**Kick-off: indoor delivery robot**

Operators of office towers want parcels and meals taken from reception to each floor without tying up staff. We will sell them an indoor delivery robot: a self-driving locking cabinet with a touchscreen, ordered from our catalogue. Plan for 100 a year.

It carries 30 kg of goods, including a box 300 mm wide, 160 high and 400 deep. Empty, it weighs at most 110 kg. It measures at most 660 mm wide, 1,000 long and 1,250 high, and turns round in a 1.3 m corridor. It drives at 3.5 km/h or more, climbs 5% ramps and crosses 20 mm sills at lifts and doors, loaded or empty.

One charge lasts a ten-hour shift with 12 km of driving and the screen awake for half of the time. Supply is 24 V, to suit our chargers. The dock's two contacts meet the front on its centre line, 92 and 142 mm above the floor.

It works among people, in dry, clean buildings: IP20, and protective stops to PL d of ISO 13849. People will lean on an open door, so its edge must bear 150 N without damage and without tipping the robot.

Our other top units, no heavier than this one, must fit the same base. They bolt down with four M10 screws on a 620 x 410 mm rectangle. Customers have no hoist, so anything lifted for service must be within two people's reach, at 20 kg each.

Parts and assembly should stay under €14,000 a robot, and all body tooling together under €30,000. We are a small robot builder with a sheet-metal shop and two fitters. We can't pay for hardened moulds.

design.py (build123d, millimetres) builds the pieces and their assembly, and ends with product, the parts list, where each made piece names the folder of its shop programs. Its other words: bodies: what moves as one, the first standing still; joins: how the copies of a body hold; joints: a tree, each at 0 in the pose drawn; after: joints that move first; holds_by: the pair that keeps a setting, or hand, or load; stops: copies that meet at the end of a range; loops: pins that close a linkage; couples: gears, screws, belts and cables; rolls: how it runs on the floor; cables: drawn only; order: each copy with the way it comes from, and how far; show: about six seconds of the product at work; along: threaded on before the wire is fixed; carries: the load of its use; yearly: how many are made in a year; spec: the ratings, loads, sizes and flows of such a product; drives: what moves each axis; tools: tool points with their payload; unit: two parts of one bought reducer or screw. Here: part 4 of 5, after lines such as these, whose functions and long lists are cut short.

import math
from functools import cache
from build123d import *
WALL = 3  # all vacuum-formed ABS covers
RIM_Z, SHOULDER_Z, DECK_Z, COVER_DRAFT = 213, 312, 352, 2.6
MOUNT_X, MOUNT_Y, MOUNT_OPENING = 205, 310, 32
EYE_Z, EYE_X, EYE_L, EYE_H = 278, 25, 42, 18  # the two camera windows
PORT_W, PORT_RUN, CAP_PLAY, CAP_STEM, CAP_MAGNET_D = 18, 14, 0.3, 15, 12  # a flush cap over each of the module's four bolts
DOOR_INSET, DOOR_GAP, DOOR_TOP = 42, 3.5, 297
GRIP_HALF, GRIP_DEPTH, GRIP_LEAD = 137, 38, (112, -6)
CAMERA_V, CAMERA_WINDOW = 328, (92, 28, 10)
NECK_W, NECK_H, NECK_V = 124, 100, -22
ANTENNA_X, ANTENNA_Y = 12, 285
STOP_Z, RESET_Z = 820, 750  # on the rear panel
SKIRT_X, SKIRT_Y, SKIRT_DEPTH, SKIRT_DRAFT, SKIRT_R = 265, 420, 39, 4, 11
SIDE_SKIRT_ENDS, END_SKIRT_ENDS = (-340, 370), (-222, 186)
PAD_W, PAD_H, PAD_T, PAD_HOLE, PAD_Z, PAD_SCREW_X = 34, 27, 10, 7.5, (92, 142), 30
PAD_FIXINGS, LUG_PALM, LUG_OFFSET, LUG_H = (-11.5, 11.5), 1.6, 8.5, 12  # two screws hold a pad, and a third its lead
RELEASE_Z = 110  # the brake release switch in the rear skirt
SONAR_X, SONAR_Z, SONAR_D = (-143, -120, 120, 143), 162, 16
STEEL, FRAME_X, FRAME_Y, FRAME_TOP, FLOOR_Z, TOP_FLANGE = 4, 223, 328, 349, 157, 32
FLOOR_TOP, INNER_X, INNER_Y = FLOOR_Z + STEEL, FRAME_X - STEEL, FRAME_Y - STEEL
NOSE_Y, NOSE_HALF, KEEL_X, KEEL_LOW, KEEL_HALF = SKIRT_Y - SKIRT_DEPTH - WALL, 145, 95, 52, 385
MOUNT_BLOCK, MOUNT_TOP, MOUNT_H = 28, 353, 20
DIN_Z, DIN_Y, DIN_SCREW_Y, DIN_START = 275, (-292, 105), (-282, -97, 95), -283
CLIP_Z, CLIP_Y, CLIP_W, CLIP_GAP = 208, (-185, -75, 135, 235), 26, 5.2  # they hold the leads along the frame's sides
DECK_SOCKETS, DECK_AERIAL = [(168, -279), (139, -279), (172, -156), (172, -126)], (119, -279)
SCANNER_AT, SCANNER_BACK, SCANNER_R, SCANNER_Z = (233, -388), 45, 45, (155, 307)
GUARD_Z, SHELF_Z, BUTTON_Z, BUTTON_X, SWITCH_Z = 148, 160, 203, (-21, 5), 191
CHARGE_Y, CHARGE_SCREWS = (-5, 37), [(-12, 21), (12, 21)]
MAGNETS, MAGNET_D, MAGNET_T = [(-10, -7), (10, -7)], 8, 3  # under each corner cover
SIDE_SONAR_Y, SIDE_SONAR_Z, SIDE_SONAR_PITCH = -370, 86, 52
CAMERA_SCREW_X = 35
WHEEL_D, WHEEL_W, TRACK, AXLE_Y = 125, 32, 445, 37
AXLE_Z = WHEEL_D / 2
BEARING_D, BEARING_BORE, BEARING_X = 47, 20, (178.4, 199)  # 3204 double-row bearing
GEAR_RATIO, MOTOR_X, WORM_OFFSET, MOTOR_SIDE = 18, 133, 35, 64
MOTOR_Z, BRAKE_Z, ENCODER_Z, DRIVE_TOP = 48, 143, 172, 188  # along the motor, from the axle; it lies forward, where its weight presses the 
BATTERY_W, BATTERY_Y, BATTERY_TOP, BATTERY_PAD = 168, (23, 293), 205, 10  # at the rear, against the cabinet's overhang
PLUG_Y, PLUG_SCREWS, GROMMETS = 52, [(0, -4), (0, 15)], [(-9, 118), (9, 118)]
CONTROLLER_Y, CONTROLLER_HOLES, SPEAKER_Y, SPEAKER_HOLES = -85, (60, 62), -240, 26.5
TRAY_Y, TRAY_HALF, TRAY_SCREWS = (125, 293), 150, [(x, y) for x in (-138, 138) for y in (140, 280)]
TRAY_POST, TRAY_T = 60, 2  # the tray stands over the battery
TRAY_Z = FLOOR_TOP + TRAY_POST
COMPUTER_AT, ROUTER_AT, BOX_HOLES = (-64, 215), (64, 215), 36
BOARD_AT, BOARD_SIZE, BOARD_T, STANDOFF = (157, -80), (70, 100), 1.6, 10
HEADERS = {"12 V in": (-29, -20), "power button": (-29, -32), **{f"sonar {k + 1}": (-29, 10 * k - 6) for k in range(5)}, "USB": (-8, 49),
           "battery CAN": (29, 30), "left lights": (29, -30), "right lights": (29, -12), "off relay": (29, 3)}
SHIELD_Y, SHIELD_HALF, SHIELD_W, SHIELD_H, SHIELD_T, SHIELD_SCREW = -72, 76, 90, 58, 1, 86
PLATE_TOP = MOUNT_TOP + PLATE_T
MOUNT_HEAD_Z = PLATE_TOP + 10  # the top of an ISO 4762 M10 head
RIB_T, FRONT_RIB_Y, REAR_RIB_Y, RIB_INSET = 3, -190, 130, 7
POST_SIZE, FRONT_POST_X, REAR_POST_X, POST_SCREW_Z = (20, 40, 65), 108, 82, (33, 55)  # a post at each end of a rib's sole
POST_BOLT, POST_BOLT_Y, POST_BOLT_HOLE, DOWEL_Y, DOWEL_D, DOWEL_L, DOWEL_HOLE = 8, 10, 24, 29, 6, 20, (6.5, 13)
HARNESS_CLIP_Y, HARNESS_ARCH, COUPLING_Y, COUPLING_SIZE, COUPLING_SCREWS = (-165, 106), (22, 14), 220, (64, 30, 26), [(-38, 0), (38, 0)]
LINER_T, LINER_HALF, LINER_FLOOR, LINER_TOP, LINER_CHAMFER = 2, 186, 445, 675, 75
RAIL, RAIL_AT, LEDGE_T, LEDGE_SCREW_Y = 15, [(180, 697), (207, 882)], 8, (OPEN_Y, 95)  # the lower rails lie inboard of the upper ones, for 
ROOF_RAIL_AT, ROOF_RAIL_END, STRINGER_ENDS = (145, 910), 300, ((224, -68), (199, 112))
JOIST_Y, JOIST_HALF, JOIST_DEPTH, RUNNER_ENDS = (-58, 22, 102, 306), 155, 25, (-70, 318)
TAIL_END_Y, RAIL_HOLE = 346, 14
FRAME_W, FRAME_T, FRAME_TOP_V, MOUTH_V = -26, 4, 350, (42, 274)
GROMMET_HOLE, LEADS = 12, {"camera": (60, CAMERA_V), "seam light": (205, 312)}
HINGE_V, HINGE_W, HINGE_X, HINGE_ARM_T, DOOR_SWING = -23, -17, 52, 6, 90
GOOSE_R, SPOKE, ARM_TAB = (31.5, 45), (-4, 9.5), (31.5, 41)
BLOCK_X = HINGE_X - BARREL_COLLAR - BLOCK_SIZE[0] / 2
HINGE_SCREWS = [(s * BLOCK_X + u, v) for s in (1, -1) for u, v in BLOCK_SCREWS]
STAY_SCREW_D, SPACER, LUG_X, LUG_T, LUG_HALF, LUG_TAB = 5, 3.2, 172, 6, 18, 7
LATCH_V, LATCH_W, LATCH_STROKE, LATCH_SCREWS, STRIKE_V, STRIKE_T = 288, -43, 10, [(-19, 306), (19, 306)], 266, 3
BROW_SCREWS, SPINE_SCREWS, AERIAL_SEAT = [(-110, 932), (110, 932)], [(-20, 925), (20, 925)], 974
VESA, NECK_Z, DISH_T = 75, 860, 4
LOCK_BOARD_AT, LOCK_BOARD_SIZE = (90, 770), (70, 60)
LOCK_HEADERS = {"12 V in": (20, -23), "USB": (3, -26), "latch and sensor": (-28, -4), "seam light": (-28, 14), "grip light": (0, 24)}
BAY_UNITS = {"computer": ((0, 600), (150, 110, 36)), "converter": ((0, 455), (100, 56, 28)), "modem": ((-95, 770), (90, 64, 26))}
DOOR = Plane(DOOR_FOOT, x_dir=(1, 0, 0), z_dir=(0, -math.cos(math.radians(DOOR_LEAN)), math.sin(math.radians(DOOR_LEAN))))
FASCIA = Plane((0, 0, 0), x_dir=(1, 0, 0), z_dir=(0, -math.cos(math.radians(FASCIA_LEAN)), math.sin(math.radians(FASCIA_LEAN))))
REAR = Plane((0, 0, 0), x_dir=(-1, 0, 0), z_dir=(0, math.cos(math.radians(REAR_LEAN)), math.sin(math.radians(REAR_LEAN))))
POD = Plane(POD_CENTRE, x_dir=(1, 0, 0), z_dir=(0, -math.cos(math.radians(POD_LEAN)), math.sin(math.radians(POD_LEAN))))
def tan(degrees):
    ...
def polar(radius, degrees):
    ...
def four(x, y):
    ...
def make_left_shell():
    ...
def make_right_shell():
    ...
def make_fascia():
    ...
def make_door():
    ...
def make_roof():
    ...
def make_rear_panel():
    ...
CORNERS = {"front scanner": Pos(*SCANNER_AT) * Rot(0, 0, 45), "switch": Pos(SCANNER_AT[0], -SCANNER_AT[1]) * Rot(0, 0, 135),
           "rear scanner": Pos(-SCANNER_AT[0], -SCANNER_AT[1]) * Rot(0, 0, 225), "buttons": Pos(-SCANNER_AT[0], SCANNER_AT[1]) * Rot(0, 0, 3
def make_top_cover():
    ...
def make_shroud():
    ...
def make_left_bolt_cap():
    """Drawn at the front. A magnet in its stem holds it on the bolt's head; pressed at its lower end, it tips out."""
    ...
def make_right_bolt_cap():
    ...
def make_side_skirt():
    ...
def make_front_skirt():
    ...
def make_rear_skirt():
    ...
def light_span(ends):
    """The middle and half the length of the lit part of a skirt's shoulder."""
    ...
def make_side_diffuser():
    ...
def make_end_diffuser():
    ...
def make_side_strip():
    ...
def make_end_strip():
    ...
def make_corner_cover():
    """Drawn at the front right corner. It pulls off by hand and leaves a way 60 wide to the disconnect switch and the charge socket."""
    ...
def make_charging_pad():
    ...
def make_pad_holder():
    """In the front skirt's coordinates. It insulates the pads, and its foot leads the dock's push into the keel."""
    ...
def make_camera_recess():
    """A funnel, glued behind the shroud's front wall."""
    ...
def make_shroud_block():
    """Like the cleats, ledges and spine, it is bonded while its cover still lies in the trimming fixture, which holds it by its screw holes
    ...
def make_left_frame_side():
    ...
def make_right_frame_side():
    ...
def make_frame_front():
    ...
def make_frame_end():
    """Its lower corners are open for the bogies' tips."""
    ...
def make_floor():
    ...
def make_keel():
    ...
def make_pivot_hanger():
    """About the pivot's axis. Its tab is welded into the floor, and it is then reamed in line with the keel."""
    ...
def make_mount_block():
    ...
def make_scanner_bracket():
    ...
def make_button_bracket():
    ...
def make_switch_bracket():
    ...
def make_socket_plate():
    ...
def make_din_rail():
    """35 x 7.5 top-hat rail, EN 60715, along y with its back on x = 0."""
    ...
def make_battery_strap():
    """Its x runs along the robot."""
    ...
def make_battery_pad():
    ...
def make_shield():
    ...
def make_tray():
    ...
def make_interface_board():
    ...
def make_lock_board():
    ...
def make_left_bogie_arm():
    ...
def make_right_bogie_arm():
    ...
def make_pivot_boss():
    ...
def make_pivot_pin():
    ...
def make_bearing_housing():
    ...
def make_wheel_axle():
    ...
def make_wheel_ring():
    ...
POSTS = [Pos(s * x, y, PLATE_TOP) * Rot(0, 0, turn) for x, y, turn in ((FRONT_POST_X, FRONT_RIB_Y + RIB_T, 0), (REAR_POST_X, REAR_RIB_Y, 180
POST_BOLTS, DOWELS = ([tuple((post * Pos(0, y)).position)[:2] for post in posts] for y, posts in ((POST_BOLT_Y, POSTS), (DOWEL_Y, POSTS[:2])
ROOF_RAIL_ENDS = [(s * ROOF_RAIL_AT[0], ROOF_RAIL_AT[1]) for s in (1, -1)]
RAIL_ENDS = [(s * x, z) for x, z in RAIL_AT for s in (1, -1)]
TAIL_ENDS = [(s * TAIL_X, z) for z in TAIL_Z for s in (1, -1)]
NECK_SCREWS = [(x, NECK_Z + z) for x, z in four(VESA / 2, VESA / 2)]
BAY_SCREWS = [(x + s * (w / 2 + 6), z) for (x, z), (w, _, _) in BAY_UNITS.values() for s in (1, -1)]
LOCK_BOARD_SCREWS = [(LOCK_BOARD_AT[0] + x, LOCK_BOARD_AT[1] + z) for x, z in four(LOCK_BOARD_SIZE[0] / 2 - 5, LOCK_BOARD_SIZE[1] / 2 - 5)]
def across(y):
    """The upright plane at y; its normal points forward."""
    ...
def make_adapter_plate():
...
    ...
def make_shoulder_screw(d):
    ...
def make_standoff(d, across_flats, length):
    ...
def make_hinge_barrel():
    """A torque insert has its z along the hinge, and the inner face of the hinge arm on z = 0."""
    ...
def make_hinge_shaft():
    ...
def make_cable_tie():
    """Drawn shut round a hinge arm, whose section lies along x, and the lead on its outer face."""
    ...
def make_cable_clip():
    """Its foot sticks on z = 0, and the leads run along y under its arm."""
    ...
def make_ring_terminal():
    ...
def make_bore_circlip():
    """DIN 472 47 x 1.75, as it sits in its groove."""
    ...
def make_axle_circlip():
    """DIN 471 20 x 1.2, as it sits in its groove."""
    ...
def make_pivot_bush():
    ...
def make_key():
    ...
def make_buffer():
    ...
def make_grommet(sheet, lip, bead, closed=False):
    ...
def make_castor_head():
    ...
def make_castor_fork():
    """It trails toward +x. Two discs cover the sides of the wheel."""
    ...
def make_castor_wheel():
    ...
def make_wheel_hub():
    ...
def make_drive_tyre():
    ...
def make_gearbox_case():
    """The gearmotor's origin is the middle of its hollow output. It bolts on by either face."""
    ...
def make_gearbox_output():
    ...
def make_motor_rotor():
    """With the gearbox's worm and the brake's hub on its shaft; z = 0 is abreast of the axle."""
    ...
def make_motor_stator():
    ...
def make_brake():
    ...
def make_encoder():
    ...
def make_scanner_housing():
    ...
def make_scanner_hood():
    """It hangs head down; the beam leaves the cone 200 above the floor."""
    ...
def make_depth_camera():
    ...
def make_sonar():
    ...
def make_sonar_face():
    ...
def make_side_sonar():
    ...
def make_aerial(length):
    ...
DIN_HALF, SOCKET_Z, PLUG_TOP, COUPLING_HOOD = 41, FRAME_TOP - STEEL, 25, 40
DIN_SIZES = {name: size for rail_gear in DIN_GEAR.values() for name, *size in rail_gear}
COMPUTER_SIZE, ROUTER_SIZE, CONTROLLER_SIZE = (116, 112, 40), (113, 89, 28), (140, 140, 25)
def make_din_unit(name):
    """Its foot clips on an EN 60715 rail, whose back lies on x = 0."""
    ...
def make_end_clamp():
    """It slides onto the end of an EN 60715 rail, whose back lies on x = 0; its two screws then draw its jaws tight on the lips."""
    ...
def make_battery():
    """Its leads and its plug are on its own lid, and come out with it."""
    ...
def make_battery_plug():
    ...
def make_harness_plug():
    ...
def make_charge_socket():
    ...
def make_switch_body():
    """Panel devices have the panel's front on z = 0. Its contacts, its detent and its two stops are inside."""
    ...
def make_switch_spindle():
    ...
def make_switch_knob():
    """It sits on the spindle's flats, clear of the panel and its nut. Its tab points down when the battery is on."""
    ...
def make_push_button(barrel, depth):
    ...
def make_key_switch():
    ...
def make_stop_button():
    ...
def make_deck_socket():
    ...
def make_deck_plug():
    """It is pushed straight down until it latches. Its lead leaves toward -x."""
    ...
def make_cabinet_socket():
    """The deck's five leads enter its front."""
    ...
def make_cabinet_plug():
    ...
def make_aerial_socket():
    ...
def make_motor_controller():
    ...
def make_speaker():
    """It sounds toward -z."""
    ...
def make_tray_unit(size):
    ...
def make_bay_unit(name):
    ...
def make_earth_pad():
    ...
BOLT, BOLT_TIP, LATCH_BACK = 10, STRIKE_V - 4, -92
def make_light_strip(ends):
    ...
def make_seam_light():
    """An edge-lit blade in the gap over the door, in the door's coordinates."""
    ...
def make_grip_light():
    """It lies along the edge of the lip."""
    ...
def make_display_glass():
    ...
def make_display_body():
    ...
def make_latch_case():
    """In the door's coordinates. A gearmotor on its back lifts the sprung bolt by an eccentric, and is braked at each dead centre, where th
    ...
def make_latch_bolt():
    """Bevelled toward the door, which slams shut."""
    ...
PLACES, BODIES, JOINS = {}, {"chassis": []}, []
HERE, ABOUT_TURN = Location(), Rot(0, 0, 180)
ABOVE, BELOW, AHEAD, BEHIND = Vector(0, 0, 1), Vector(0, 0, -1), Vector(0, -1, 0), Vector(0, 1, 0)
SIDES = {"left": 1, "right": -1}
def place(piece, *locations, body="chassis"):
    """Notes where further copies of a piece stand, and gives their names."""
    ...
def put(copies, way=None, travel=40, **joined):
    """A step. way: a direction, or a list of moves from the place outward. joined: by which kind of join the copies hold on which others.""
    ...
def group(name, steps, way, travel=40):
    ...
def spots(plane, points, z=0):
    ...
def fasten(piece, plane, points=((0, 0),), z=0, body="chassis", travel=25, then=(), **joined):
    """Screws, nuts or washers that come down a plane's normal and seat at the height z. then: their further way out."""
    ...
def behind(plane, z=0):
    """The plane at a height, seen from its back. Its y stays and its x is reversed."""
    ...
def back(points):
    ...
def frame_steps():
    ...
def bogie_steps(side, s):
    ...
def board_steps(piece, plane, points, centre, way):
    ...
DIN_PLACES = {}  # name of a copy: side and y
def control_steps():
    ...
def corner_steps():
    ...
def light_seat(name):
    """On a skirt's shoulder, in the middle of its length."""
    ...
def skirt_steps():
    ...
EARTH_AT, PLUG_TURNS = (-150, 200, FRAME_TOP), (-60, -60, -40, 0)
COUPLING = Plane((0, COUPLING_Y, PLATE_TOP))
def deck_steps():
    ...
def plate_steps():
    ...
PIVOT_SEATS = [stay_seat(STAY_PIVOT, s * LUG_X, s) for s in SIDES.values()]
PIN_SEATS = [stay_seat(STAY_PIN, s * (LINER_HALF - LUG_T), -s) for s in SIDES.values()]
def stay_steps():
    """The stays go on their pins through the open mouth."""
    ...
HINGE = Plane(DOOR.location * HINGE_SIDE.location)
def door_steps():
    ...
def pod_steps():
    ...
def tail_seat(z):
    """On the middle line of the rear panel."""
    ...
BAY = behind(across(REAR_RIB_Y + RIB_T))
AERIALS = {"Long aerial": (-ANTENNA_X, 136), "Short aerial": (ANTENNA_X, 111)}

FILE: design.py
def cabinet_steps():
    at, front, rear, inside = DOOR.location, across(FRONT_RIB_Y), across(REAR_RIB_Y), behind(DOOR, FRAME_W - FRAME_T)
    front_rib, rear_rib, liner, lid, frame = (place(piece, where) for piece, where in (("Front rib", HERE), ("Rear rib", HERE), ("Liner", HERE), ("Liner roof", HERE), ("Door frame", at)))
    JOINS.append([*front_rib, *liner, "weld"])
    posts, camera_screws = place("Foot post", *POSTS), [(s * CAMERA_SCREW_X, CAMERA_V) for s in (1, -1)]
    braces = place("Hinge brace", *[Plane.YZ.offset(s * BLOCK_X).location for s in SIDES.values()])
    steps = [put(rear_rib), put(place("Tail rail", *[Pos(x, REAR_RIB_Y + RIB_T, z) for x, z in TAIL_ENDS]), BEHIND), fasten("Button screw M5x12", rear, TAIL_ENDS),
             put(liner, AHEAD, weld=rear_rib), *[put(place("Stay lug", seat.location), seat.z_dir, weld=liner) for seat in PIN_SEATS],
             put(place("Side rail", *[Pos(x, RAIL_START, z) for x, z in RAIL_ENDS]), AHEAD), put(posts[2:], AHEAD),
             fasten("Button screw M5x12", BAY, RAIL_ENDS + post_screws(REAR_POST_X)), put(front_rib, AHEAD, 220), put(posts[:2], BELOW, 80),
             put(place("Roof rail", *[Pos(x, RAIL_START, z) for x, z in ROOF_RAIL_ENDS]), BEHIND, 340),
             fasten("Button screw M5x12", front, RAIL_ENDS + post_screws(FRONT_POST_X) + ROOF_RAIL_ENDS), put(lid, AHEAD, 480, weld=rear_rib + liner),
             put(braces, AHEAD, 220, weld=front_rib + liner), put(frame, AHEAD, weld=liner + lid + braces),
             put(place("Gasket", at), DOOR.z_dir, glue=frame), put(place("Seam light", at), DOOR.z_dir, glue=frame), fasten("Frame grommet", DOOR, LEADS.values(), FRAME_W),
             put(place("Depth camera", *spots(DOOR, [(0, CAMERA_V)], FRAME_W)), DOOR.z_dir), fasten("Button screw M3x8", inside, camera_screws),
             *stay_steps(), *group("door", door_steps(), DOOR.z_dir, 80), fasten("Flange screw M4x10", inside, HINGE_SCREWS),
             *[step for seat in PIVOT_SEATS for step in (fasten("Stay screw", seat, body="door", travel=40), fasten("Blind grommet", seat, z=LINER_HALF + LINER_T - LUG_X))],
             put(place("Latch case", at) + place("Latch bolt", at, body="latch"), DOOR.y_dir, 70), fasten("Button screw M3x8", inside, LATCH_SCREWS, 3, travel=70)]
    fascia = place("Fascia", FASCIA.location)
    cleats = [put(fascia), put(place("Left fascia cleat", at) + place("Right fascia cleat", at) + place("Brow cleat", HERE), -FASCIA.z_dir, glue=fascia)]
    steps += [*group("fascia", cleats, DOOR.z_dir, 120), fasten("Tapping screw 2.9x13", inside, [(s * u, v) for u, v in cleat_screws() for s in (1, -1)]),
              *group("screen", pod_steps(), POD.z_dir, 160), fasten("Tapping screw 4.2x13", behind(front, -RIB_T), BROW_SCREWS + NECK_SCREWS)]
    for side, s in SIDES.items():
        shell = place(f"{side.title()} shell", HERE)
        ledges = [copy for piece, (x, z) in zip(("Lower shell ledge", "Shell ledge"), RAIL_AT) for copy in place(piece, Pos(s * x, 0, z + (RAIL + LEDGE_T) / 2) * Rot(0, 90 - 90 * s, 0))]
        steps += group(f"{side} shell", [put(shell), put(ledges, (-s, 0, 0), glue=shell)], (s, 0, 0), 300)
        steps += [fasten("Flange screw M4x16", Plane.XY, [(s * x, y) for y in LEDGE_SCREW_Y], z + RAIL / 2 + LEDGE_T, travel=1030 - z) for x, z in RAIL_AT]
    return steps


def roof_steps():
    """The roof is screwed from the open back."""
    roof, seat = place("Roof", HERE), Plane.XY.offset(AERIAL_SEAT)
    runners = place("Roof runner", *[Plane.YZ.offset(s * ROOF_RAIL_AT[0]).location for s in SIDES.values()])
    joists = [put(place("Roof joist", joist.location), joist.y_dir, glue=runners + roof) for joist in map(joist_seat, JOIST_Y)]
    skin = [put(roof), put(place("Roof spine", HERE) + place("Roof stringer", *[stringer_seat(s).location for s in SIDES.values()]), BELOW, glue=roof),
            *[fasten(name, seat, [(x, ANTENNA_Y)], travel=40) for name, (x, _) in AERIALS.items()], fasten("Thin nut M6", behind(seat, -4), [(x, ANTENNA_Y) for x, _ in AERIALS.values()])]
    return [*group("roof", [put(runners, glue=roof), *joists, *group("roof skin", skin, ABOVE, 110)], ABOVE, 130), fasten("Tapping screw 4.2x13", BAY, SPINE_SCREWS, travel=260)]


def closing_steps():
    cover, stop, reset = place("Rear panel", REAR.location), tail_seat(STOP_Z), tail_seat(RESET_Z)
    tail = [put(cover), put(place("Lower tail cleat", HERE) + place("Upper tail cleat", HERE), AHEAD, glue=cover), fasten("Stop button", stop, travel=60), fasten("Cabinet reset button", reset, travel=40),
            *[fasten("Ring nut M22", behind(seat, -WALL - 0.1), travel=55) for seat in (stop, reset)]]
    return [put([copy for name, (centre, _) in BAY_UNITS.items() for copy in place(f"Cabinet {name}", *spots(BAY, back([centre])))], BEHIND, 60),
            fasten("Button screw M3x6", BAY, back(BAY_SCREWS), 3), *board_steps("Lock board", BAY, back(LOCK_BOARD_SCREWS), *back([LOCK_BOARD_AT]), BEHIND),
            put(place("Cabinet plug", COUPLING.location), [ABOVE * 60, BEHIND * 200], snap=["Cabinet socket-1"]), *group("rear panel", tail, BEHIND, 80), fasten("Button screw M5x16", behind(across(TAIL_END_Y + 6)), TAIL_ENDS, travel=40)]


def module_steps():
    """Plate, shroud and cabinet are one module of 28 kg. With its four bolts out, two people lift it by its handles; the top cover then lifts off the breakers and the battery."""
    module = [*plate_steps(), *group("cabinet", cabinet_steps(), ABOVE, 160), fasten("Countersunk screw M8x25", behind(Plane.XY, MOUNT_TOP), back(POST_BOLTS), travel=170),
              *roof_steps(), *closing_steps()]
    steps = group("module", module, ABOVE, 300)
    for x, y in four(MOUNT_X, MOUNT_Y):
        out = Vector(math.copysign(1, x), 0, 0)
        bolt, magnet = place("Cap screw M10x25", Pos(x, y, PLATE_TOP)), place("Cap magnet", Pos(x, y, MOUNT_HEAD_Z))
        cap = place("Left bolt cap" if x * y < 0 else "Right bolt cap", HERE if y < 0 else ABOUT_TURN)
        steps += [put(bolt, [ABOVE * 30, out * PORT_RUN, ABOVE * 28, out * 100]),
                  *group(cap[0].lower(), [put(cap), put(magnet, BELOW, 10, glue=cap, magnet=bolt)], [ABOVE * 6, out * PORT_RUN, ABOVE * 14, out * 100])]
    return steps


# Machine screws in metal go in with medium thread locker, unless they have a lock nut.
ORDER = [*frame_steps(), *[step for side, s in SIDES.items() for step in bogie_steps(side, s)], *control_steps(), *corner_steps(), *skirt_steps(), *deck_steps(), *module_steps()]


def copies(piece, name):
    return [at * piece for at in PLACES[name]]


# ---------------------------------------------------------------- cables

def cable(d, colour, *corners):
    """A cable along straight runs, bent to a little over three diameters. A corner is a point on the chassis, or (body, point)."""
    bodies = [c[0] if isinstance(c, tuple) and isinstance(c[0], str) else "chassis" for c in corners]
    points = [Vector(c if body == "chassis" else c[1]) for c, body in zip(corners, bodies)]
    ways = [(b - a).normalized() for a, b in zip(points, points[1:])]
    through = [(bodies[0], points[0], ways[0])]
    for body, point, before, after in zip(bodies[1:], points[1:], ways, ways[1:]):
        reach = max(3.2 * d * tan(before.get_angle(after) / 2), 1)
        through += [(body, point - before * reach, before), (body, point + after * reach, after)]
    through.append((bodies[-1], points[-1], ways[-1]))
    return {"d": d, "finish": f"{colour} rubber", "through": [[body, [round(v, 2) for v in point], [round(v, 4) for v in way]] for body, point, way in through]}


def pair(*corners):
    """A light's feed and its return, side by side."""
    def shifted(corner, by):
        return (corner[0], shifted(corner[1], by)) if isinstance(corner, tuple) and isinstance(corner[0], str) else Vector(corner) + Vector(by, by, by)
    return [cable(1.4, colour, *[shifted(corner, by) for corner in corners]) for colour, by in (("red", 0.5), ("black", -0.5))]


def terminal(unit, upper, out=45, aside=0, rise=0):
    """The screw terminal of a unit on a rail, and a point that far in front of it."""
    s, y = DIN_PLACES[unit]
    x, z = s * (INNER_X + 20 - DIN_SIZES[unit.rsplit("-", 1)[0]][1]), DIN_Z + (32 if upper else -32) + rise
    return [(x, y + aside, z), (x - s * out, y + aside, z)]


def jumper(d, first, second, upper, out=32, rise=0, asides=(-4.5, 4.5), colour="red"):
    return cable(d, colour, *terminal(first, upper, out, asides[0], rise), *terminal(second, upper, out, asides[1], rise)[::-1])


def way(block, k, out):
    """One of a terminal block's ways: six below, then six above."""
    return terminal(f"Terminal block-{block}", k > 5, out, 9 * (k % 3 - 1), 9 * (k % 6 // 3) - 4.5)


def along_side(s, lane, *ys):
    """Through the clips on a side of the frame."""
    return [(s * (INNER_X - 1 - CLIP_GAP / 2), y, CLIP_Z + 9.5 - 6 * lane) for y in ys]


def in_corner(name, *points):
    return [(CORNERS[name] * Pos(point)).position for point in points]


def to_controller(x, y, z):
    return [(x, y, z), (x, y, KEEL_LOW + STEEL + CONTROLLER_SIZE[2])]


def to_board(name, z, s=-1):
    """In at an open end of the shield and down to a header."""
    x, y = (a + b for a, b in zip(BOARD_AT, HEADERS[name]))
    return [(BOARD_AT[0] + s * (SHIELD_W / 2 + 8), y, z), (x, y, z), (x, y, FLOOR_TOP + STANDOFF + BOARD_T)]


def to_box(x, z=None, rise=17):
    """In at the face of the computer or the router; first down in front of it, if it comes at the height z."""
    face, low = COMPUTER_AT[1] - (COMPUTER_SIZE if x < 0 else ROUTER_SIZE)[1] / 2, TRAY_Z + TRAY_T + rise
    return [*[(x, face - 26, z)] * bool(z), (x, face - 26, low), (x, face, low)]


def under_socket(k, z=306, aside=0):
    x, y = DECK_SOCKETS[k]
    return [(x, y + aside, SOCKET_Z - 20), (x, y + aside, z)]


def from_nose(x, z=196):
    """Up through the floor's front cable way and in through the frame's end."""
    return [(x, -348, 140), (x, -348, z), (x, -312, z)]


def supply_cables():
    plug_z, plug_end = BATTERY_TOP + 8, PLUG_Y - 62
    switch = lambda x, z: in_corner("switch", (x, SCANNER_BACK + 24, z), (x, 112, z))
    charge = lambda x: [*in_corner("switch", (x, CHARGE_Y[1], SHELF_Z - 8), (x, 52, SHELF_Z - 8)), (156, 351 + x, SHELF_Z - 8), (156, 351 + x, 184), (100 - x, 351 + x, 184),
                        (100 - x, 294 - x, 184), (156, 291 - x, 186 - x)]  # behind and over the bogie's tip
    lug = lambda z: (0, PAD_T - 2 + LUG_H - SKIRT_Y, z + LUG_OFFSET)
    cables = [cable(5, colour, (x, y, BATTERY_TOP + 2), (x, y, plug_z + 10), (x, PLUG_Y + 43, plug_z + 10), (x, PLUG_Y + 33, plug_z), (x, PLUG_Y + 26, plug_z)) for (x, y), colour in zip(GROMMETS, ("black", "red"))]
    return cables + [
        cable(5, "red", (9, plug_end, plug_z), (9, -36, plug_z), (48, -36, 226), (80, 14, 243), *terminal("Pack fuse-1", False, 50)[::-1]),
        cable(5, "red", *terminal("Pack fuse-1", True, 34), (137, 92, 296), (196, 92, 262), *along_side(1, 0, 110, 262), *switch(0, SWITCH_Z + 9)[::-1]),
        cable(5, "red", *switch(0, SWITCH_Z - 3), *along_side(1, 1, 262, -214), (120, -228, 218), *terminal("Main breaker-1", False, 56)[::-1]),
        cable(5, "black", (-9, plug_end, plug_z), (-9, -62, plug_z), (70, -62, 228), *way(2, 0, 90)[::-1]),
        cable(5, "black", *way(2, 1, 112), (50, -56, 226), *to_controller(8, -56, 190)),
        cable(5, "red", *terminal("Main breaker-1", True, 110, -3, -5), (-40, -186, 302), *terminal("Contactor-1", True, 70, -7, -5)[::-1]),
        jumper(5, "Contactor-1", "Contactor-2", False, 44),
        cable(5, "red", *terminal("Contactor-2", True, 110), *to_controller(-39, -124.5, 270)[1:]),
        jumper(2.5, "Contactor-1", "Precharge relay-1", True, 50, 6, (14, 0)), cable(2.5, "red", *terminal("Precharge relay-1", False, 70), (-101, -112, 268), *terminal("Contactor-2", True, 38, 12, -4)[::-1]),
        *[jumper(4, a, b, True, 30, rise) for a, b, rise in (("Main breaker-1", "Breaker-1", 5), ("Breaker-1", "Breaker-2", -3), ("Breaker-2", "Charge breaker-1", 5))],
        cable(4, "red", lug(PAD_Z[1]), (0, -348, lug(PAD_Z[1])[2]), (0, -348, 200), (0, -300, 200), (40, -240, 232), *terminal("Charge diode-1", False, 110, 0, 4)[::-1]),
        cable(4, "black", lug(PAD_Z[0]), (0, -375, lug(PAD_Z[0])[2]), (-25, -348, 120), (-25, -348, 200), (-25, -300, 200), (20, -200, 226), (60, -60, 247.5), *way(2, 3, 100)[::-1]),
        cable(4, "red", *charge(-3), *along_side(1, 2, 262, -40), (213, -55, 226), (130, -62, 226), *terminal("Charge diode-2", False, 62)[::-1]),
        cable(4, "black", *charge(3), *along_side(1, 3, 262, 110), (190, 20, 226), (126, 24, 228), *way(2, 2, 66)[::-1]),
        jumper(4, "Charge diode-1", "Charge diode-2", True, 40),
        cable(4, "red", *terminal("Charge diode-1", True, 72, 4, -6), (109, -160, 262), *terminal("Charge breaker-1", False, 62, 0, 5)[::-1]),
        cable(3, "green", Vector(EARTH_AT) + Vector(0, 0, -7), Vector(EARTH_AT) + Vector(0, 0, -40), (-185, 190, 280), *[Vector(*TRAY_SCREWS[0], TRAY_Z + z) + Vector(2, 0) for z in (60, TRAY_T + 2)])]


def switching_cables():
    """The on/off circuit, the rails behind it, and the brake release."""
    relay = lambda upper, out, aside, rise=0: terminal("Latching relay-1", upper, out, aside, rise)
    button = lambda x, z: in_corner("buttons", (x - BUTTON_X[0], SCANNER_BACK + 25, BUTTON_Z + z), (x - BUTTON_X[0], SCANNER_BACK + 35, BUTTON_Z + z))
    release = lambda x, z, way_x: [(x, SKIRT_Y - 28, RELEASE_Z + z), (x, 372, RELEASE_Z + z), (way_x, 348, 135), (way_x, 348, 196), (way_x, 308, 196)]
    return [
        cable(2.5, "red", *terminal("Breaker-1", False, 30, 4, -5), *relay(False, 30, -13, -5)[::-1]),
        cable(3, "red", *terminal("Breaker-2", False, 38, 0, 0), *relay(False, 38, -5)[::-1]),
        cable(2.5, "red", *terminal("Breaker-1", False, 80, -4, 5), (60, -304, 218), (-100, -304, 218), (-112, -334, 212), *button(0, 4)[::-1]),
        cable(2.5, "red", *button(4, 0), (-108, -340, 203), (-94, -310, 203), (30, -290, 226), *relay(False, 110, 4, -5)[::-1]),
        cable(3, "grey", *button(-3, -3), (-104, -346, 198), (-88, -316, 208), (104, -306, 212), *to_board("power button", 208)),
        cable(2.5, "red", *relay(True, 84, -13, -3), *way(1, 6, 100)[::-1]),
        cable(3, "red", *relay(True, 26, -3, -3), (145, -160, 304), *under_socket(2, 304, -4)[::-1]),
        cable(3, "black", *way(2, 9, 56), (131, -152, 312), *under_socket(2, 312, 4)[::-1]),
        cable(2.5, "black", *relay(True, 48, 12, 5), *way(2, 10, 64)[::-1]),
        cable(2.5, "red", *way(1, 9, 40), *terminal("Solid-state relay-1", True, 24, -4, 4.5)[::-1]),
        cable(2.5, "red", *terminal("Solid-state relay-1", False, 46, -5, 6), *relay(False, 46, 12, 6)[::-1]),
        cable(2.5, "grey", *terminal("Solid-state relay-1", False, 30, 5, -5), (141, -77, 226), (210, -77, 226), *to_board("off relay", 194, 1)),
        cable(2.5, "red", *way(1, 7, 80), *terminal("Base converter-1", True, 74, -18, -6)[::-1]),
        cable(3, "black", *way(2, 6, 92), *terminal("Base converter-1", True, 86, 20, -2)[::-1]),
        cable(4, "black", *terminal("Base converter-1", False, 150, -10, 6), (-24, 60, 270), *to_box(-24, 270)),
        cable(3, "black", *terminal("Base converter-1", False, 77, 18, -4), (104, -100, 220), *to_board("12 V in", 186)),
        cable(2.5, "black", *terminal("Base converter-1", False, 90, 4, 2), (40, -120, 264), *terminal("Audio amplifier-1", False, 140, 0, 6)[::-1]),
        cable(2.5, "red", *way(1, 8, 135), (52, 60, 284), *to_box(52, 284)),
        cable(2.5, "black", *way(2, 8, 125), (62, 60, 284), *to_box(62, 284)),
        cable(2.5, "red", *way(1, 10, 170), (-60, -216, 311), *terminal("Safety controller-1", True, 60, 24, 4)[::-1]),
        cable(2.5, "black", *way(2, 11, 180), (-66, -210, 314), *terminal("Safety controller-1", True, 54, 30, 7)[::-1]),
        cable(2.5, "red", *way(1, 3, 157), *to_controller(30, -50, 200)[1:]),
        cable(3, "grey", *terminal("Safety controller-1", False, 24, -8, -4), (-120, -236, 216), *along_side(-1, 1, -226, 262), (-160, 312, 192), *release(-4, 4, -28)[::-1]),
        jumper(2.5, "Pack fuse-1", "Brake fuse-1", False, 16, 5, (8, 4)),
        *[cable(2.5, "red", *terminal(unit, upper, out, 4, rise), (INNER_X - 48 - out, 110, z), (INNER_X - 48 - out, 316, z - 14), (x + 24, 316, 212), *release(4, rise, x)[::-1])
          for unit, upper, out, rise, x, z in (("Brake fuse-1", True, 20, 4, 14, 304), ("Brake relay-1", True, 14, -4, 26, 300))],
        cable(2.5, "black", *terminal("Brake relay-1", True, 46, -8, 7), *way(2, 7, 62)[::-1])]


def drive_cables():
    """Motor, brake, and the encoder's two outputs. Each passes through the keel's window and rises in a slack loop."""
    cables, z = [], AXLE_Z + WORM_OFFSET
    for side, s in SIDES.items():
        def lead(radius, along, x, top):
            return [(f"{side} bogie", (s * (MOTOR_X - radius), AXLE_Y - along, z)), (f"{side} bogie", (s * x, AXLE_Y - along, z)), (s * x, AXLE_Y - along - 8, top)]
        cables += [cable(7, "black", *lead(MOTOR_SIDE / 2, MOTOR_Z + 18, 68, 172), *to_controller(s * 46, -92, 172)),
                   cable(3, "black", *lead(MOTOR_SIDE / 2 - 2, BRAKE_Z + 14, 70, 160), (s * 62, -104, 192), (64 + 6 * s, -12, 192), (64 + 6 * s, 10, 250), *terminal("Brake relay-1", False, 107 - 6 * s, -4 * s, 6)[::-1]),
                   cable(3, "black", *terminal("Brake relay-1", False, 116 - 3 * s, 6 - 3 * s, -4), (52 + 3 * s, 4, 236), *to_controller(30 + 4 * s, -22, 190)),
                   cable(3.5, "black", *lead(22, ENCODER_Z + 4, 60, 150), *to_controller(s * 32, -138, 150)),
                   cable(3.5, "grey", *lead(22, ENCODER_Z + 10, 72, 160), (s * 30 - 10, -176, 186), (s * 6 - 52, -190, 258), *terminal("Safety controller-1", False, 74, s * 4 + 2, 6)[::-1])]
    return cables


def signal_cables():
    safety = lambda aside, z, out: [(x + 20, y, z) for x, y, _ in terminal("Safety controller-1", True, out, aside)]
    scanner = lambda name, reach: in_corner(name, (-12, SCANNER_BACK, 264), (-12, reach, 264))
    button = in_corner("buttons", *[(-BUTTON_X[1], SCANNER_BACK + reach, BUTTON_Z) for reach in (25, 34)])
    strip = lambda name, beyond: [(light_seat(name) * Pos((1 if name in SIDES else -1) * (half + k), 11, 2.5)).position
                                  for half in [light_span(SIDE_SKIRT_ENDS if name in SIDES else END_SKIRT_ENDS)[1] - 4] for k in (0, beyond)]
    cables = [
        cable(6, "black", *scanner("front scanner", 165), (20, -285, 276), *safety(-22, 276, 60)[::-1]),
        cable(6, "black", *scanner("rear scanner", 120), (-132, 280, 278), *safety(18, 276, 48)[::-1]),
        cable(3, "grey", *terminal("Safety controller-1", False, 36, 26), (-104, -163, 236), *terminal("Contactor-1", False, 20, 16, -4)[::-1]),
        cable(3, "grey", *terminal("Safety controller-1", False, 44, 18), (-92, -108, 234), *terminal("Contactor-2", False, 20, 16, -4)[::-1]),
        cable(2.5, "grey", *terminal("Safety controller-1", False, 52, 22, -5), (-86, -79, 232), *terminal("Precharge relay-1", False, 40, 7, -5)[::-1]),
        cable(3, "grey", *terminal("Safety controller-1", False, 62, 12, -5), *to_controller(-20, -140, 226)),
        cable(5, "grey", *terminal("Safety controller-1", True, 110, 10), (-30, -126, 314), (120, -126, 306), *under_socket(3)[::-1]),
        cable(5, "blue", *safety(0, 290, 110), (30, 60, 292), *to_box(30, 292)),
        cable(5, "blue", *to_box(-34, 276)[::-1], *to_box(16, 276)),
        cable(5, "blue", *under_socket(0), (75, -279, 306), (75, -240, 325), (75, 60, 312), *to_box(75, 312)),
        cable(4, "black", *under_socket(1, 310), (30, -279, 318), (-10, -200, 328), (-90, 60, 318), *to_box(-90, 318)),
        cable(2.5, "black", (*DECK_AERIAL, SOCKET_Z - 12), (*DECK_AERIAL, 322), (96, -245, 322), (96, 60, 322), *to_box(96, 322)),
        cable(4, "black", (0, -NOSE_Y, EYE_Z), (0, -360, EYE_Z), (-58, -342, 296), (-58, -300, 296), *to_box(-58, 296)),
        cable(4, "black", *to_box(-48, rise=28)[::-1], (-48, 40, 251), *to_controller(-8, -90, 246)),
        cable(3.5, "black", *to_box(-76, 282, 30)[::-1], (-76, 30, 282), (88, 2, 226), (92, -14, 206), *to_board("USB", 196)),
        cable(2.5, "black", *to_box(-12, rise=30)[::-1], (-14, -44, 253), *terminal("Audio amplifier-1", False, 80, 12, 6)[::-1]),
        cable(2.5, "black", *terminal("Audio amplifier-1", False, 160, -12), (0, SPEAKER_Y, 190), (0, SPEAKER_Y, KEEL_LOW + STEEL + 33)),
        cable(3, "grey", (40, 45, BATTERY_TOP), (40, 45, 228), (96, -20, 216), *to_board("battery CAN", 210)),
        cable(2.5, "grey", *button, (-182, -305, 226), (-112, -290, 236), *terminal("Safety controller-1", False, 24, -26)[::-1]),
        cable(2.5, "grey", (KEEL_X, SIDE_SONAR_Y, SIDE_SONAR_Z + 8), (64, SIDE_SONAR_Y, SIDE_SONAR_Z + 8), *from_nose(64, 184), (104, -295, 184), *to_board("sonar 1", 184)),
        *pair(*strip("left", 9), (228, -345, 200), (208, -322, 206), (208, -290, 196), *to_board("left lights", 196, 1)),
        *pair(*strip("front", 9), (190, -385, 193), (164, -385, 193), (154, -355, 202), (120, -336, 202), (120, -236, 190), (208, -226, 190), *to_board("left lights", 192, 1)),
        *pair(*strip("right", 9), (-228, 345, 200), (-208, 322, 206), (-200, 190, 190), (-200, 15, 172), (210, 15, 172), *to_board("right lights", 200, 1)),
        *pair(*strip("rear", 9), (-190, 385, 193), (-164, 385, 193), (-154, 355, 202), (-120, 336, 202), (-120, 300, 184), (-150, 292, 172), (-150, 19, 168), (207, 19, 168), *to_board("right lights", 204, 1))]
    for k, x in enumerate(SONAR_X):
        inner, z = (-58, -46, 40, 52)[k], 188 + 4 * k
        cables.append(cable(2.5, "grey", (x, 20 - SKIRT_Y, SONAR_Z), (x, -389, SONAR_Z), (x * 0.8, -391, 143 + 4 * (k in (1, 2))), (inner, -391, 140), *from_nose(inner, z), (104, -300, z), *to_board(f"sonar {k + 2}", z)))
    return cables


def deck_cables():
    """From the deck's sockets to the cabinet's. Each lies on the top cover in a loop, which pays out as the module is lifted."""
    plug = lambda k, reach: [(Pos(*DECK_SOCKETS[k], SOCKET_Z + PLUG_TOP - 6) * Rot(0, 0, PLUG_TURNS[k]) * Pos(-x, 0)).position for x in (13, reach)]
    low, z = DECK_Z + 3, PLATE_TOP + 1 + CLIP_GAP / 2

    def loop(out, turn, home, lane):
        rise = [(lane, home, z)] if home < FRONT_RIB_Y else [(lane, home, low), (lane, 60, z)]
        return [(80, out, low), (turn, out, low), (turn, home, low), *rise, (lane, COUPLING_Y - COUPLING_SIZE[1] / 2, z)]
    return [cable(2.5, "black", (*DECK_AERIAL, SOCKET_Z + 10), (*DECK_AERIAL, SOCKET_Z + 20), *loop(-254, -107, -279, -11)),
            cable(4, "black", *plug(1, 32), *loop(-249, -112, -284, -7.5)), cable(5, "blue", *plug(0, 42), *loop(-243, -118, -290, -2.5)),
            cable(5, "black", *plug(2, 20), (132, -130, low), *loop(-130, -120, -78, 3)), cable(5, "grey", *plug(3, 16), (132, -124, low), *loop(-124, -114, -84, 8.5))]


def cabinet_cables():
    bay_y = REAR_RIB_Y + RIB_T
    door = lambda *points: [DOOR.from_local_coords(p) for p in points]
    port = lambda name, x, s, reach=30: [(cx + x, bay_y + t / 2, cz + s * (h / 2 + k)) for (cx, cz), (_, h, t) in [BAY_UNITS[name]] for k in (0, reach)]
    header = lambda name: [(LOCK_BOARD_AT[0] - x, bay_y + STANDOFF + BOARD_T + k, LOCK_BOARD_AT[1] + z) for x, z in [LOCK_HEADERS[name]] for k in (0, 34)]
    lead = lambda name, *ws: [(*LEADS[name], w) for w in ws]
    plug = lambda x, z: [(x, COUPLING_Y, PLATE_TOP + COUPLING_SIZE[2] + COUPLING_HOOD), (x, COUPLING_Y, z)]
    # The grip light's lead comes in along the hinge's axis, where it only twists, and follows the left arm to the door.
    beside_arm, bow = HINGE.offset(HINGE_X + HINGE_ARM_T + 1.2), sum(GOOSE_R) / 2
    on_arm = [beside_arm.from_local_coords(p) for p in ((0, 0), (1, -bow), *[polar(bow + 0.5, turn) for turn in (-66, -44, -22)], (GOOSE_R[0], -7), (GOOSE_R[0], 2))]
    forward = lambda x, z: [(x, bay_y + 45, z), (x, FRONT_RIB_Y + 60, z)]
    stop, reset = (tail_seat(z).offset(-depth) for z, depth in ((STOP_Z, 47), (RESET_Z, 32)))
    aerial = lambda x: [(x, ANTENNA_Y, AERIAL_SEAT - 50), (x, ANTENNA_Y, AERIAL_SEAT - 10)]
    return [
        cable(5, "black", *plug(8, 522), *port("converter", 8, 1, 39)[::-1]),
        cable(5, "grey", *plug(22, 500), (10, 240, 700), stop.offset(-75).origin, stop.origin),
        cable(3, "grey", stop.from_local_coords((6, -6, 0)), stop.from_local_coords((6, -6, -24)), reset.offset(-40).origin, reset.origin),
        cable(5, "blue", *plug(-2, 513), *port("computer", -2, -1, 32)[::-1]),
        cable(4, "black", *plug(-12, 513), *port("computer", -12, -1, 32)[::-1]),
        cable(2.5, "black", *plug(-22, 500), (-50, ANTENNA_Y - 20, 700), *aerial(-ANTENNA_X)),
        cable(2.5, "black", *port("modem", 30, 1), (-20, 220, 880), *aerial(ANTENNA_X)),
        cable(4, "black", port("converter", 25, 1)[0], port("converter", 25, 1, 25)[1], *port("computer", 35, -1, 20)[::-1]),
        cable(3, "black", *port("converter", -40, 1, 20), (-115, 150, 540), *port("modem", -20, -1)[::-1]),
        cable(3, "black", *port("converter", 42, 1, 20), (110, 165, 540), (100, 179, 690), *header("12 V in")[::-1]),
        cable(4, "blue", *port("computer", -60, 1), *port("modem", 20, -1)[::-1]),
        cable(3.5, "black", *port("computer", 62, 1), *header("USB")[::-1]),
        cable(6, "black", *port("computer", -36, 1, 120), (-8, bay_y + 25, NECK_Z), (0, FRONT_RIB_Y + 30, NECK_Z), (0, FRONT_RIB_Y - 15, NECK_Z), POD.from_local_coords((0, NECK_V, -45)), POD.from_local_coords((0, NECK_V, -18))),
        cable(4, "black", *port("computer", -12, 1, 62), (-12, FRONT_RIB_Y + 60, 717), (58, FRONT_RIB_Y - 30, 725), *door(*lead("camera", -70, -12), (45, CAMERA_V, -12))),
        cable(4.5, "grey", *header("latch and sensor"), *forward(0, 726), *door((0, LATCH_V + 44, LATCH_BACK - 40), (0, LATCH_V + 44, LATCH_BACK))),
        cable(1.5, "yellow", *door((0, LATCH_V + 54, LATCH_W), (0, LATCH_V + 64, LATCH_W)), *forward(-20, 736)[::-1], (-20, bay_y + 45, 690), (-20, bay_y, 690)),  # the latch's release cord
        *pair(*header("seam light"), *forward(8, 718), (150, FRONT_RIB_Y - 20, 725), *door(*lead("seam light", -70, -16), (LEADS["seam light"][0], DOOR_TOP + 2.8, -16))),
        *pair(*header("grip light"), *forward(16, 724), (160, FRONT_RIB_Y - 20, 715), (202, -270, 690), (202, -290, 510), (120, -320, 432), *door((80, 0, -90), (78, HINGE_V + 2, -40), (78, HINGE_V, HINGE_W)),
              *[("door", p) for p in on_arm + door((HINGE_X + 7, 80, -15), *[(GRIP_LEAD[0], v, GRIP_LEAD[1]) for v in (205, DOOR_TOP - 21)])])]


if __name__ == "__main__":
    assembly = Compound(children=[
        *copies(make_floor(), "Floor"),  # Floor
        *copies(make_left_frame_side(), "Left frame side"),  # Left frame side
        *copies(make_right_frame_side(), "Right frame side"),  # Right frame side
        *copies(make_frame_front(), "Frame front"),  # Frame front
        *copies(make_frame_end(), "Frame end"),  # Frame end
        *copies(make_mount_block(), "Mount block"),  # Mount block
        *copies(make_keel(), "Keel"),  # Keel
        *copies(make_pivot_hanger(), "Pivot hanger"),  # Pivot hanger
        *copies(make_buffer(), "Rubber buffer"),  # Rubber buffer
        *copies(make_cable_clip(), "Cable clip"),  # Cable clip
        *copies(make_left_bogie_arm(), "Left bogie arm"),  # Left bogie arm
        *copies(make_pivot_boss(), "Pivot boss"),  # Pivot boss
        *copies(make_bearing_housing(), "Bearing housing"),  # Bearing housing
        *copies(make_wheel_axle(), "Wheel axle"),  # Wheel axle
        *copies(make_ring(33.6, BEARING_D, BEARING_X[1] - BEARING_X[0]), "Bearing outer ring"),  # Bearing outer ring
        *copies(make_ring(BEARING_BORE, 33.5, BEARING_X[1] - BEARING_X[0]), "Bearing inner ring"),  # Bearing inner ring
        *copies(make_gearbox_case(), "Gearbox case"),  # Gearbox case
        *copies(make_gearbox_output(), "Gearbox output"),  # Gearbox output
        *copies(make_motor_rotor(), "Motor rotor"),  # Motor rotor

        *copies(make_motor_stator(), "Motor stator"),  # Motor stator
        *copies(make_brake(), "Brake"),  # Brake
        *copies(make_encoder(), "Encoder"),  # Encoder
        *copies(make_bore_circlip(), "Bore circlip"),  # Bore circlip
        *copies(make_axle_circlip(), "Axle circlip"),  # Axle circlip
        *copies(make_key(), "Key"),  # Key
        *copies(make_pivot_bush(), "Pivot bush"),  # Pivot bush
        *copies(make_cap_screw(6, 40), "Cap screw M6x40"),  # Cap screw M6x40
        *copies(make_wheel_hub(), "Wheel hub"),  # Wheel hub
        *copies(make_drive_tyre(), "Drive tyre"),  # Drive tyre
        *copies(make_wheel_ring(), "Wheel ring"),  # Wheel ring
        *copies(make_cap_screw(5, 20), "Cap screw M5x20"),  # Cap screw M5x20
        *copies(make_castor_head(), "Castor head"),  # Castor head
        *copies(make_castor_fork(), "Castor fork"),  # Castor fork
        *copies(make_castor_wheel(), "Castor wheel"),  # Castor wheel
        *copies(make_nut(12, 18, 10.8, 3.6), "Castor nut"),  # Castor nut
        *copies(make_pivot_pin(), "Pivot pin"),  # Pivot pin
        *copies(make_button_screw(4, 8), "Button screw M4x8"),  # Button screw M4x8
        *copies(make_right_bogie_arm(), "Right bogie arm"),  # Right bogie arm
        *copies(make_tray(), "Tray"),  # Tray
        *copies(make_tray_unit(COMPUTER_SIZE), "Computer"),  # Computer
        *copies(make_tray_unit(ROUTER_SIZE), "Router"),  # Router
        *copies(make_button_screw(3, 6), "Button screw M3x6"),  # Button screw M3x6
        *copies(make_battery_strap(), "Battery strap"),  # Battery strap
        *copies(make_battery_pad(), "Battery pad"),  # Battery pad
        *copies(make_battery_plug(), "Battery plug"),  # Battery plug
        *copies(make_harness_plug(), "Harness plug"),  # Harness plug
        *copies(make_cap_screw(3, 20), "Cap screw M3x20"),  # Cap screw M3x20
        *copies(make_motor_controller(), "Motor controller"),  # Motor controller
        *copies(make_speaker(), "Loudspeaker"),  # Loudspeaker
        *copies(make_button_screw(4, 6), "Button screw M4x6"),  # Button screw M4x6
        *copies(make_battery(), "Battery"),  # Battery
        *copies(make_standoff(3, 5.5, STANDOFF), "Standoff"),  # Standoff
        *copies(make_standoff(4, 7, TRAY_POST), "Tray post"),  # Tray post
        *copies(make_interface_board(), "Interface board"),  # Interface board
        *copies(make_shield(), "Shield"),  # Shield
        *copies(make_din_rail(), "DIN rail"),  # DIN rail
        *copies(make_din_unit("Main breaker"), "Main breaker"),  # Main breaker
        *copies(make_din_unit("Breaker"), "Breaker"),  # Breaker
        *copies(make_din_unit("Charge breaker"), "Charge breaker"),  # Charge breaker
        *copies(make_din_unit("Latching relay"), "Latching relay"),  # Latching relay
        *copies(make_din_unit("Solid-state relay"), "Solid-state relay"),  # Solid-state relay
        *copies(make_din_unit("Base converter"), "Base converter"),  # Base converter
        *copies(make_din_unit("Charge diode"), "Charge diode"),  # Charge diode
        *copies(make_din_unit("Safety controller"), "Safety controller"),  # Safety controller
        *copies(make_din_unit("Contactor"), "Contactor"),  # Contactor
        *copies(make_din_unit("Precharge relay"), "Precharge relay"),  # Precharge relay
        *copies(make_din_unit("Audio amplifier"), "Audio amplifier"),  # Audio amplifier
        *copies(make_din_unit("Terminal block"), "Terminal block"),  # Terminal block
        *copies(make_din_unit("Pack fuse"), "Pack fuse"),  # Pack fuse
        *copies(make_din_unit("Brake fuse"), "Brake fuse"),  # Brake fuse
        *copies(make_din_unit("Brake relay"), "Brake relay"),  # Brake relay
        *copies(make_end_clamp(), "End clamp"),  # End clamp
        *copies(make_socket_plate(), "Socket plate"),  # Socket plate
        *copies(make_deck_socket(), "Deck socket"),  # Deck socket
        *copies(make_ring(22, 27, 4), "Ring nut M22"),  # Ring nut M22
        *copies(make_aerial_socket(), "Aerial socket"),  # Aerial socket
        *copies(make_nut(6, 10, 3.2), "Thin nut M6"),  # Thin nut M6
        *copies(make_countersunk_screw(3, 8), "Countersunk screw M3x8"),  # Countersunk screw M3x8
        *copies(make_scanner_bracket(), "Scanner bracket"),  # Scanner bracket
        *copies(make_scanner_housing(), "Scanner housing"),  # Scanner housing
        *copies(make_scanner_hood(), "Scanner hood"),  # Scanner hood
        *copies(make_button_screw(5, 10), "Button screw M5x10"),  # Button screw M5x10
        *copies(make_switch_bracket(), "Switch bracket"),  # Switch bracket
        *copies(make_switch_body(), "Battery switch"),  # Battery switch
        *copies(make_switch_spindle(), "Battery switch spindle"),  # Battery switch spindle
        *copies(make_switch_knob(), "Battery switch knob"),  # Battery switch knob
        *copies(make_charge_socket(), "Charge socket"),  # Charge socket
        *copies(make_button_bracket(), "Button bracket"),  # Button bracket
        *copies(make_push_button(19, 25), "Power button"),  # Power button
        *copies(make_push_button(19, 25), "Reset button"),  # Reset button
        *copies(make_ring(19, 23, 3), "Ring nut M19"),  # Ring nut M19
        *copies(make_depth_camera(), "Depth camera"),  # Depth camera
        *copies(make_button_screw(3, 8), "Button screw M3x8"),  # Button screw M3x8
        *copies(make_side_sonar(), "Side sonar"),  # Side sonar
        *copies(make_side_skirt(), "Side skirt"),  # Side skirt
        *copies(make_side_diffuser(), "Side diffuser"),  # Side diffuser
        *copies(make_light_strip(SIDE_SKIRT_ENDS), "Side light strip"),  # Side light strip
        *copies(make_side_strip(), "Side strip"),  # Side strip
        *copies(make_button_screw(4, 10), "Button screw M4x10"),  # Button screw M4x10
        *copies(make_front_skirt(), "Front skirt"),  # Front skirt
        *copies(make_end_diffuser(), "End diffuser"),  # End diffuser
        *copies(make_light_strip(END_SKIRT_ENDS), "End light strip"),  # End light strip
        *copies(make_pad_holder(), "Pad holder"),  # Pad holder
        *copies(make_charging_pad(), "Charging pad"),  # Charging pad
        *copies(make_ring_terminal(), "Ring terminal"),  # Ring terminal
        *copies(make_ring(4.1, 7.6, 0.9), "Spring washer"),  # Spring washer
        *copies(make_button_screw(4, 8), "Terminal screw"),  # Terminal screw
        *copies(make_tapping_screw(2.9, 13), "Tapping screw 2.9x13"),  # Tapping screw 2.9x13
        *copies(make_sonar(), "Sonar"),  # Sonar
        *copies(make_sonar_face(), "Sonar face"),  # Sonar face
        *copies(make_ring(16, 19, 3), "Ring nut M16"),  # Ring nut M16
        *copies(make_end_strip(), "End strip"),  # End strip
        *copies(make_rear_skirt(), "Rear skirt"),  # Rear skirt
        *copies(make_key_switch(), "Brake release switch"),  # Brake release switch
        *copies(make_corner_cover(), "Corner cover"),  # Corner cover
        *copies(make_magnet(MAGNET_D), "Magnet"),  # Magnet
        *copies(make_top_cover(), "Top cover"),  # Top cover
        *copies(make_shroud(), "Shroud"),  # Shroud
        *copies(make_shroud_block(), "Shroud block"),  # Shroud block
        *copies(make_earth_pad(), "Earth pad"),  # Earth pad
        *copies(make_adapter_plate(), "Adapter plate"),  # Adapter plate
        *copies(make_cap_screw(10, 25), "Cap screw M10x25"),  # Cap screw M10x25
        *copies(make_left_bolt_cap(), "Left bolt cap"),  # Left bolt cap
        *copies(make_right_bolt_cap(), "Right bolt cap"),  # Right bolt cap
        *copies(make_magnet(CAP_MAGNET_D), "Cap magnet"),  # Cap magnet
        *copies(make_lifting_handle(), "Lifting handle"),  # Lifting handle
        *copies(make_deck_plug(), "Deck plug"),  # Deck plug
        *copies(make_dowel(), "Dowel"),  # Dowel
        *copies(make_cabinet_socket(), "Cabinet socket"),  # Cabinet socket
        *copies(make_flange_screw(10), "Flange screw M4x10"),  # Flange screw M4x10
        *copies(make_camera_recess(), "Camera recess"),  # Camera recess
        *copies(make_front_rib(), "Front rib"),  # Front rib
        *copies(make_rear_rib(), "Rear rib"),  # Rear rib
        *copies(make_liner(), "Liner"),  # Liner
        *copies(make_liner_roof(), "Liner roof"),  # Liner roof
        *copies(make_hinge_brace(), "Hinge brace"),  # Hinge brace
        *copies(make_door_frame(), "Door frame"),  # Door frame
        *copies(make_tail_rail(), "Tail rail"),  # Tail rail
        *copies(make_button_screw(5, 12), "Button screw M5x12"),  # Button screw M5x12
        *copies(make_stay_lug(), "Stay lug"),  # Stay lug
        *copies(make_side_rail(), "Side rail"),  # Side rail
        *copies(make_foot_post(), "Foot post"),  # Foot post
        *copies(make_roof_rail(), "Roof rail"),  # Roof rail
        *copies(make_gasket(), "Gasket"),  # Gasket
        *copies(make_seam_light(), "Seam light"),  # Seam light
        *copies(make_grommet(FRAME_T, 1.4, 1), "Frame grommet"),  # Frame grommet
        *copies(make_door_stay(), "Door stay"),  # Door stay
        *copies(make_shoulder_screw(4), "Stay screw"),  # Stay screw
        *copies(make_door_panel(), "Door panel"),  # Door panel
        *copies(make_door(), "Door"),  # Door
        *copies(make_grip_scoop(), "Grip scoop"),  # Grip scoop
        *copies(make_door_cleat(), "Door cleat"),  # Door cleat
        *copies(make_grip_light(), "Grip light"),  # Grip light
        *copies(make_hinge_arm(), "Hinge arm"),  # Hinge arm
        *copies(make_hinge_foot(), "Hinge foot"),  # Hinge foot
        *copies(make_cable_tie(), "Cable tie"),  # Cable tie
        *copies(make_strike(), "Strike"),  # Strike
        *copies(make_ring(5.2, 10, SPACER), "Stay spacer"),  # Stay spacer
        *copies(make_hinge_block(), "Hinge block"),  # Hinge block
        *copies(make_hinge_barrel(), "Hinge barrel"),  # Hinge barrel
        *copies(make_hinge_shaft(), "Hinge shaft"),  # Hinge shaft
        *copies(make_grommet(LINER_T, 1.4, 1, closed=True), "Blind grommet"),  # Blind grommet
        *copies(make_latch_case(), "Latch case"),  # Latch case
        *copies(make_latch_bolt(), "Latch bolt"),  # Latch bolt
        *copies(make_fascia(), "Fascia"),  # Fascia
        *copies(make_left_fascia_cleat(), "Left fascia cleat"),  # Left fascia cleat
        *copies(make_right_fascia_cleat(), "Right fascia cleat"),  # Right fascia cleat
        *copies(make_brow_cleat(), "Brow cleat"),  # Brow cleat
        *copies(make_screen_rim(), "Screen rim"),  # Screen rim
        *copies(make_screen_mask(), "Screen mask"),  # Screen mask
        *copies(make_display_body(), "Display body"),  # Display body
        *copies(make_screen_neck(), "Screen neck"),  # Screen neck
        *copies(make_screen_back(), "Screen back"),  # Screen back
        *copies(make_display_glass(), "Display glass"),  # Display glass
        *copies(make_tapping_screw(4.2, 13), "Tapping screw 4.2x13"),  # Tapping screw 4.2x13
        *copies(make_left_shell(), "Left shell"),  # Left shell
        *copies(make_shell_ledge(), "Shell ledge"),  # Shell ledge
        *copies(make_lower_shell_ledge(), "Lower shell ledge"),  # Lower shell ledge
        *copies(make_flange_screw(16), "Flange screw M4x16"),  # Flange screw M4x16
        *copies(make_right_shell(), "Right shell"),  # Right shell
        *copies(make_roof(), "Roof"),  # Roof
        *copies(make_roof_spine(), "Roof spine"),  # Roof spine
        *copies(make_roof_runner(), "Roof runner"),  # Roof runner
        *copies(make_roof_joist(), "Roof joist"),  # Roof joist
        *copies(make_roof_stringer(), "Roof stringer"),  # Roof stringer
        *copies(make_aerial(AERIALS["Long aerial"][1]), "Long aerial"),  # Long aerial
        *copies(make_aerial(AERIALS["Short aerial"][1]), "Short aerial"),  # Short aerial
        *copies(make_rear_panel(), "Rear panel"),  # Rear panel
        *copies(make_lower_tail_cleat(), "Lower tail cleat"),  # Lower tail cleat
        *copies(make_upper_tail_cleat(), "Upper tail cleat"),  # Upper tail cleat
        *copies(make_stop_button(), "Stop button"),  # Stop button
        *copies(make_push_button(22, 32), "Cabinet reset button"),  # Cabinet reset button
        *copies(make_countersunk_screw(POST_BOLT, 25), "Countersunk screw M8x25"),  # Countersunk screw M8x25
        *copies(make_cabinet_plug(), "Cabinet plug"),  # Cabinet plug
        *copies(make_bay_unit("computer"), "Cabinet computer"),  # Cabinet computer
        *copies(make_bay_unit("converter"), "Cabinet converter"),  # Cabinet converter
        *copies(make_bay_unit("modem"), "Cabinet modem"),  # Cabinet modem
        *copies(make_lock_board(), "Lock board"),  # Lock board
        *copies(make_button_screw(5, 16), "Button screw M5x16"),  # Button screw M5x16
    ])


def made(material, finish, *names):
    return {name: {"folder": name.lower().replace(" ", "_"), "material": material, "finish": finish} for name in names}


def bought(what, material, finish, grams, *threads, **words):
    return {"bought": what, "material": material, "finish": finish, "grams": grams, **({"threads": list(threads)} if threads else {}), **words}


def thread(male, d, pitch, start, end):
    return {"male": male, "d": d, "pitch": pitch, "from": list(start), "to": list(end)}


def axial(male, d, pitch, start, end, x=0, y=0):
    return thread(male, d, pitch, (x, y, start), (x, y, end))


GREY, BLACK, FRAME_BLACK, PLAIN = "#66717a plastic", "#08090b gloss paint", "#17181a paint", "aluminium"
GEARMOTOR = "right-angle gearbox 18:1 with 16 mm hollow output, on a 24 V 200 W brushless motor with holding brake and encoder"
CASTOR, WHEEL, BEARING = "swivel castor 125 x 32, M12 stem, 100 kg", "polyurethane drive wheel 125 x 32, 200 kg", "double-row ball bearing 3204-2RS, 20 x 47 x 20.6"
SCANNER, SONAR, PLUGS = "safety laser scanner 270 degrees, 24 V 6 W", "ultrasonic sensor M16, 5 V", "two-pole battery connector 80 A, mated pair"
SWITCH, DISPLAY = "rotary battery disconnect switch 100 A, M22 neck with two flats", "10.1 inch touch display, 12 V 6 W"
LATCH = "bolt latch with geared motor 12 V 8 W, return spring, two cam switches, bolt sensor, door sensor and manual release"
BATTERY, TORQUE_HINGE = "lithium NMC battery 24 V 60 Ah in a steel case, with protection board, thermistor and CAN", "torque hinge insert 10 x 24, knurled at both ends, 1.5 N m"
STANDARDS = {"Button screw": "ISO7380", "Cap screw": "ISO4762", "Countersunk screw": "ISO10642", "Tapping screw": "TAPPING"}
STAY_WAY = DOOR.y_dir * STAY_SHUT.normalized().X + DOOR.z_dir * STAY_SHUT.normalized().Y
HINGE_AT, DRIVE_SPEED = DOOR.from_local_coords((0, HINGE_V, HINGE_W)), 168 * 6

product = {
    "name": "Indoor delivery robot",
    "yearly": 100,
    "pieces": {
        **made("mild steel S235", FRAME_BLACK, "Floor", "Keel", "Left frame side", "Right frame side", "Frame front", "Frame end", "Mount block", "Pivot boss",
               "Scanner bracket", "Button bracket", "Switch bracket", "Socket plate"),
        **made("structural steel S355", FRAME_BLACK, "Left bogie arm", "Right bogie arm", "Pivot hanger", "Hinge arm", "Hinge foot"),
        **made("mild steel S235", "zinc steel", "Wheel ring"),
        **made("steel C45", "blackened steel", "Pivot pin", "Wheel axle"),
        **made("stainless steel 304", "stainless steel", "Strike", "Door stay"),
        **made("aluminium 6061-T6", PLAIN, "Bearing housing", "Hinge block"),
        **made("aluminium 6063-T6", PLAIN, "Side rail", "Tail rail", "Foot post", "Roof rail", "Side strip", "End strip"),
        **made("aluminium 5052-H32", PLAIN, "Battery strap", "Tray", "Shield", "Adapter plate", "Front rib", "Rear rib", "Liner", "Liner roof", "Door frame", "Door panel",
               "Hinge brace", "Stay lug", "Lifting handle"),
        **made("copper", "nickel", "Charging pad"),
        **made("ABS", GREY, "Top cover", "Shroud", "Side skirt", "Front skirt", "Rear skirt"),
        **made("ABS", "#f4f4f2 gloss paint", "Left shell", "Right shell"),
        **made("ABS", BLACK, "Fascia", "Door", "Roof", "Rear panel"),
        **made("ABS", "white plastic", "Shell ledge", "Lower shell ledge", "Roof stringer", "Roof runner", "Roof joist"),
        **made("PA12", "#4d575f paint", "Corner cover", "Camera recess"),
        **made("PA12", "#66717a paint", "Left bolt cap", "Right bolt cap"),
        **made("PA12", "black plastic", "Pad holder", "Shroud block", "Left fascia cleat", "Right fascia cleat", "Brow cleat", "Roof spine", "Lower tail cleat", "Upper tail cleat", "Door cleat"),
        **made("PA12", BLACK, "Grip scoop", "Screen back", "Screen neck"),
        **made("PA12", "#d9dbdd paint", "Screen rim"),
        **made("acrylic", "#08090b gloss plastic", "Screen mask"),
        **made("acrylic", "#19e070 plastic", "Side diffuser", "End diffuser"),
        **made("foam", "black foam", "Gasket", "Battery pad"),
        **made("FR4", "green", "Interface board", "Lock board"),
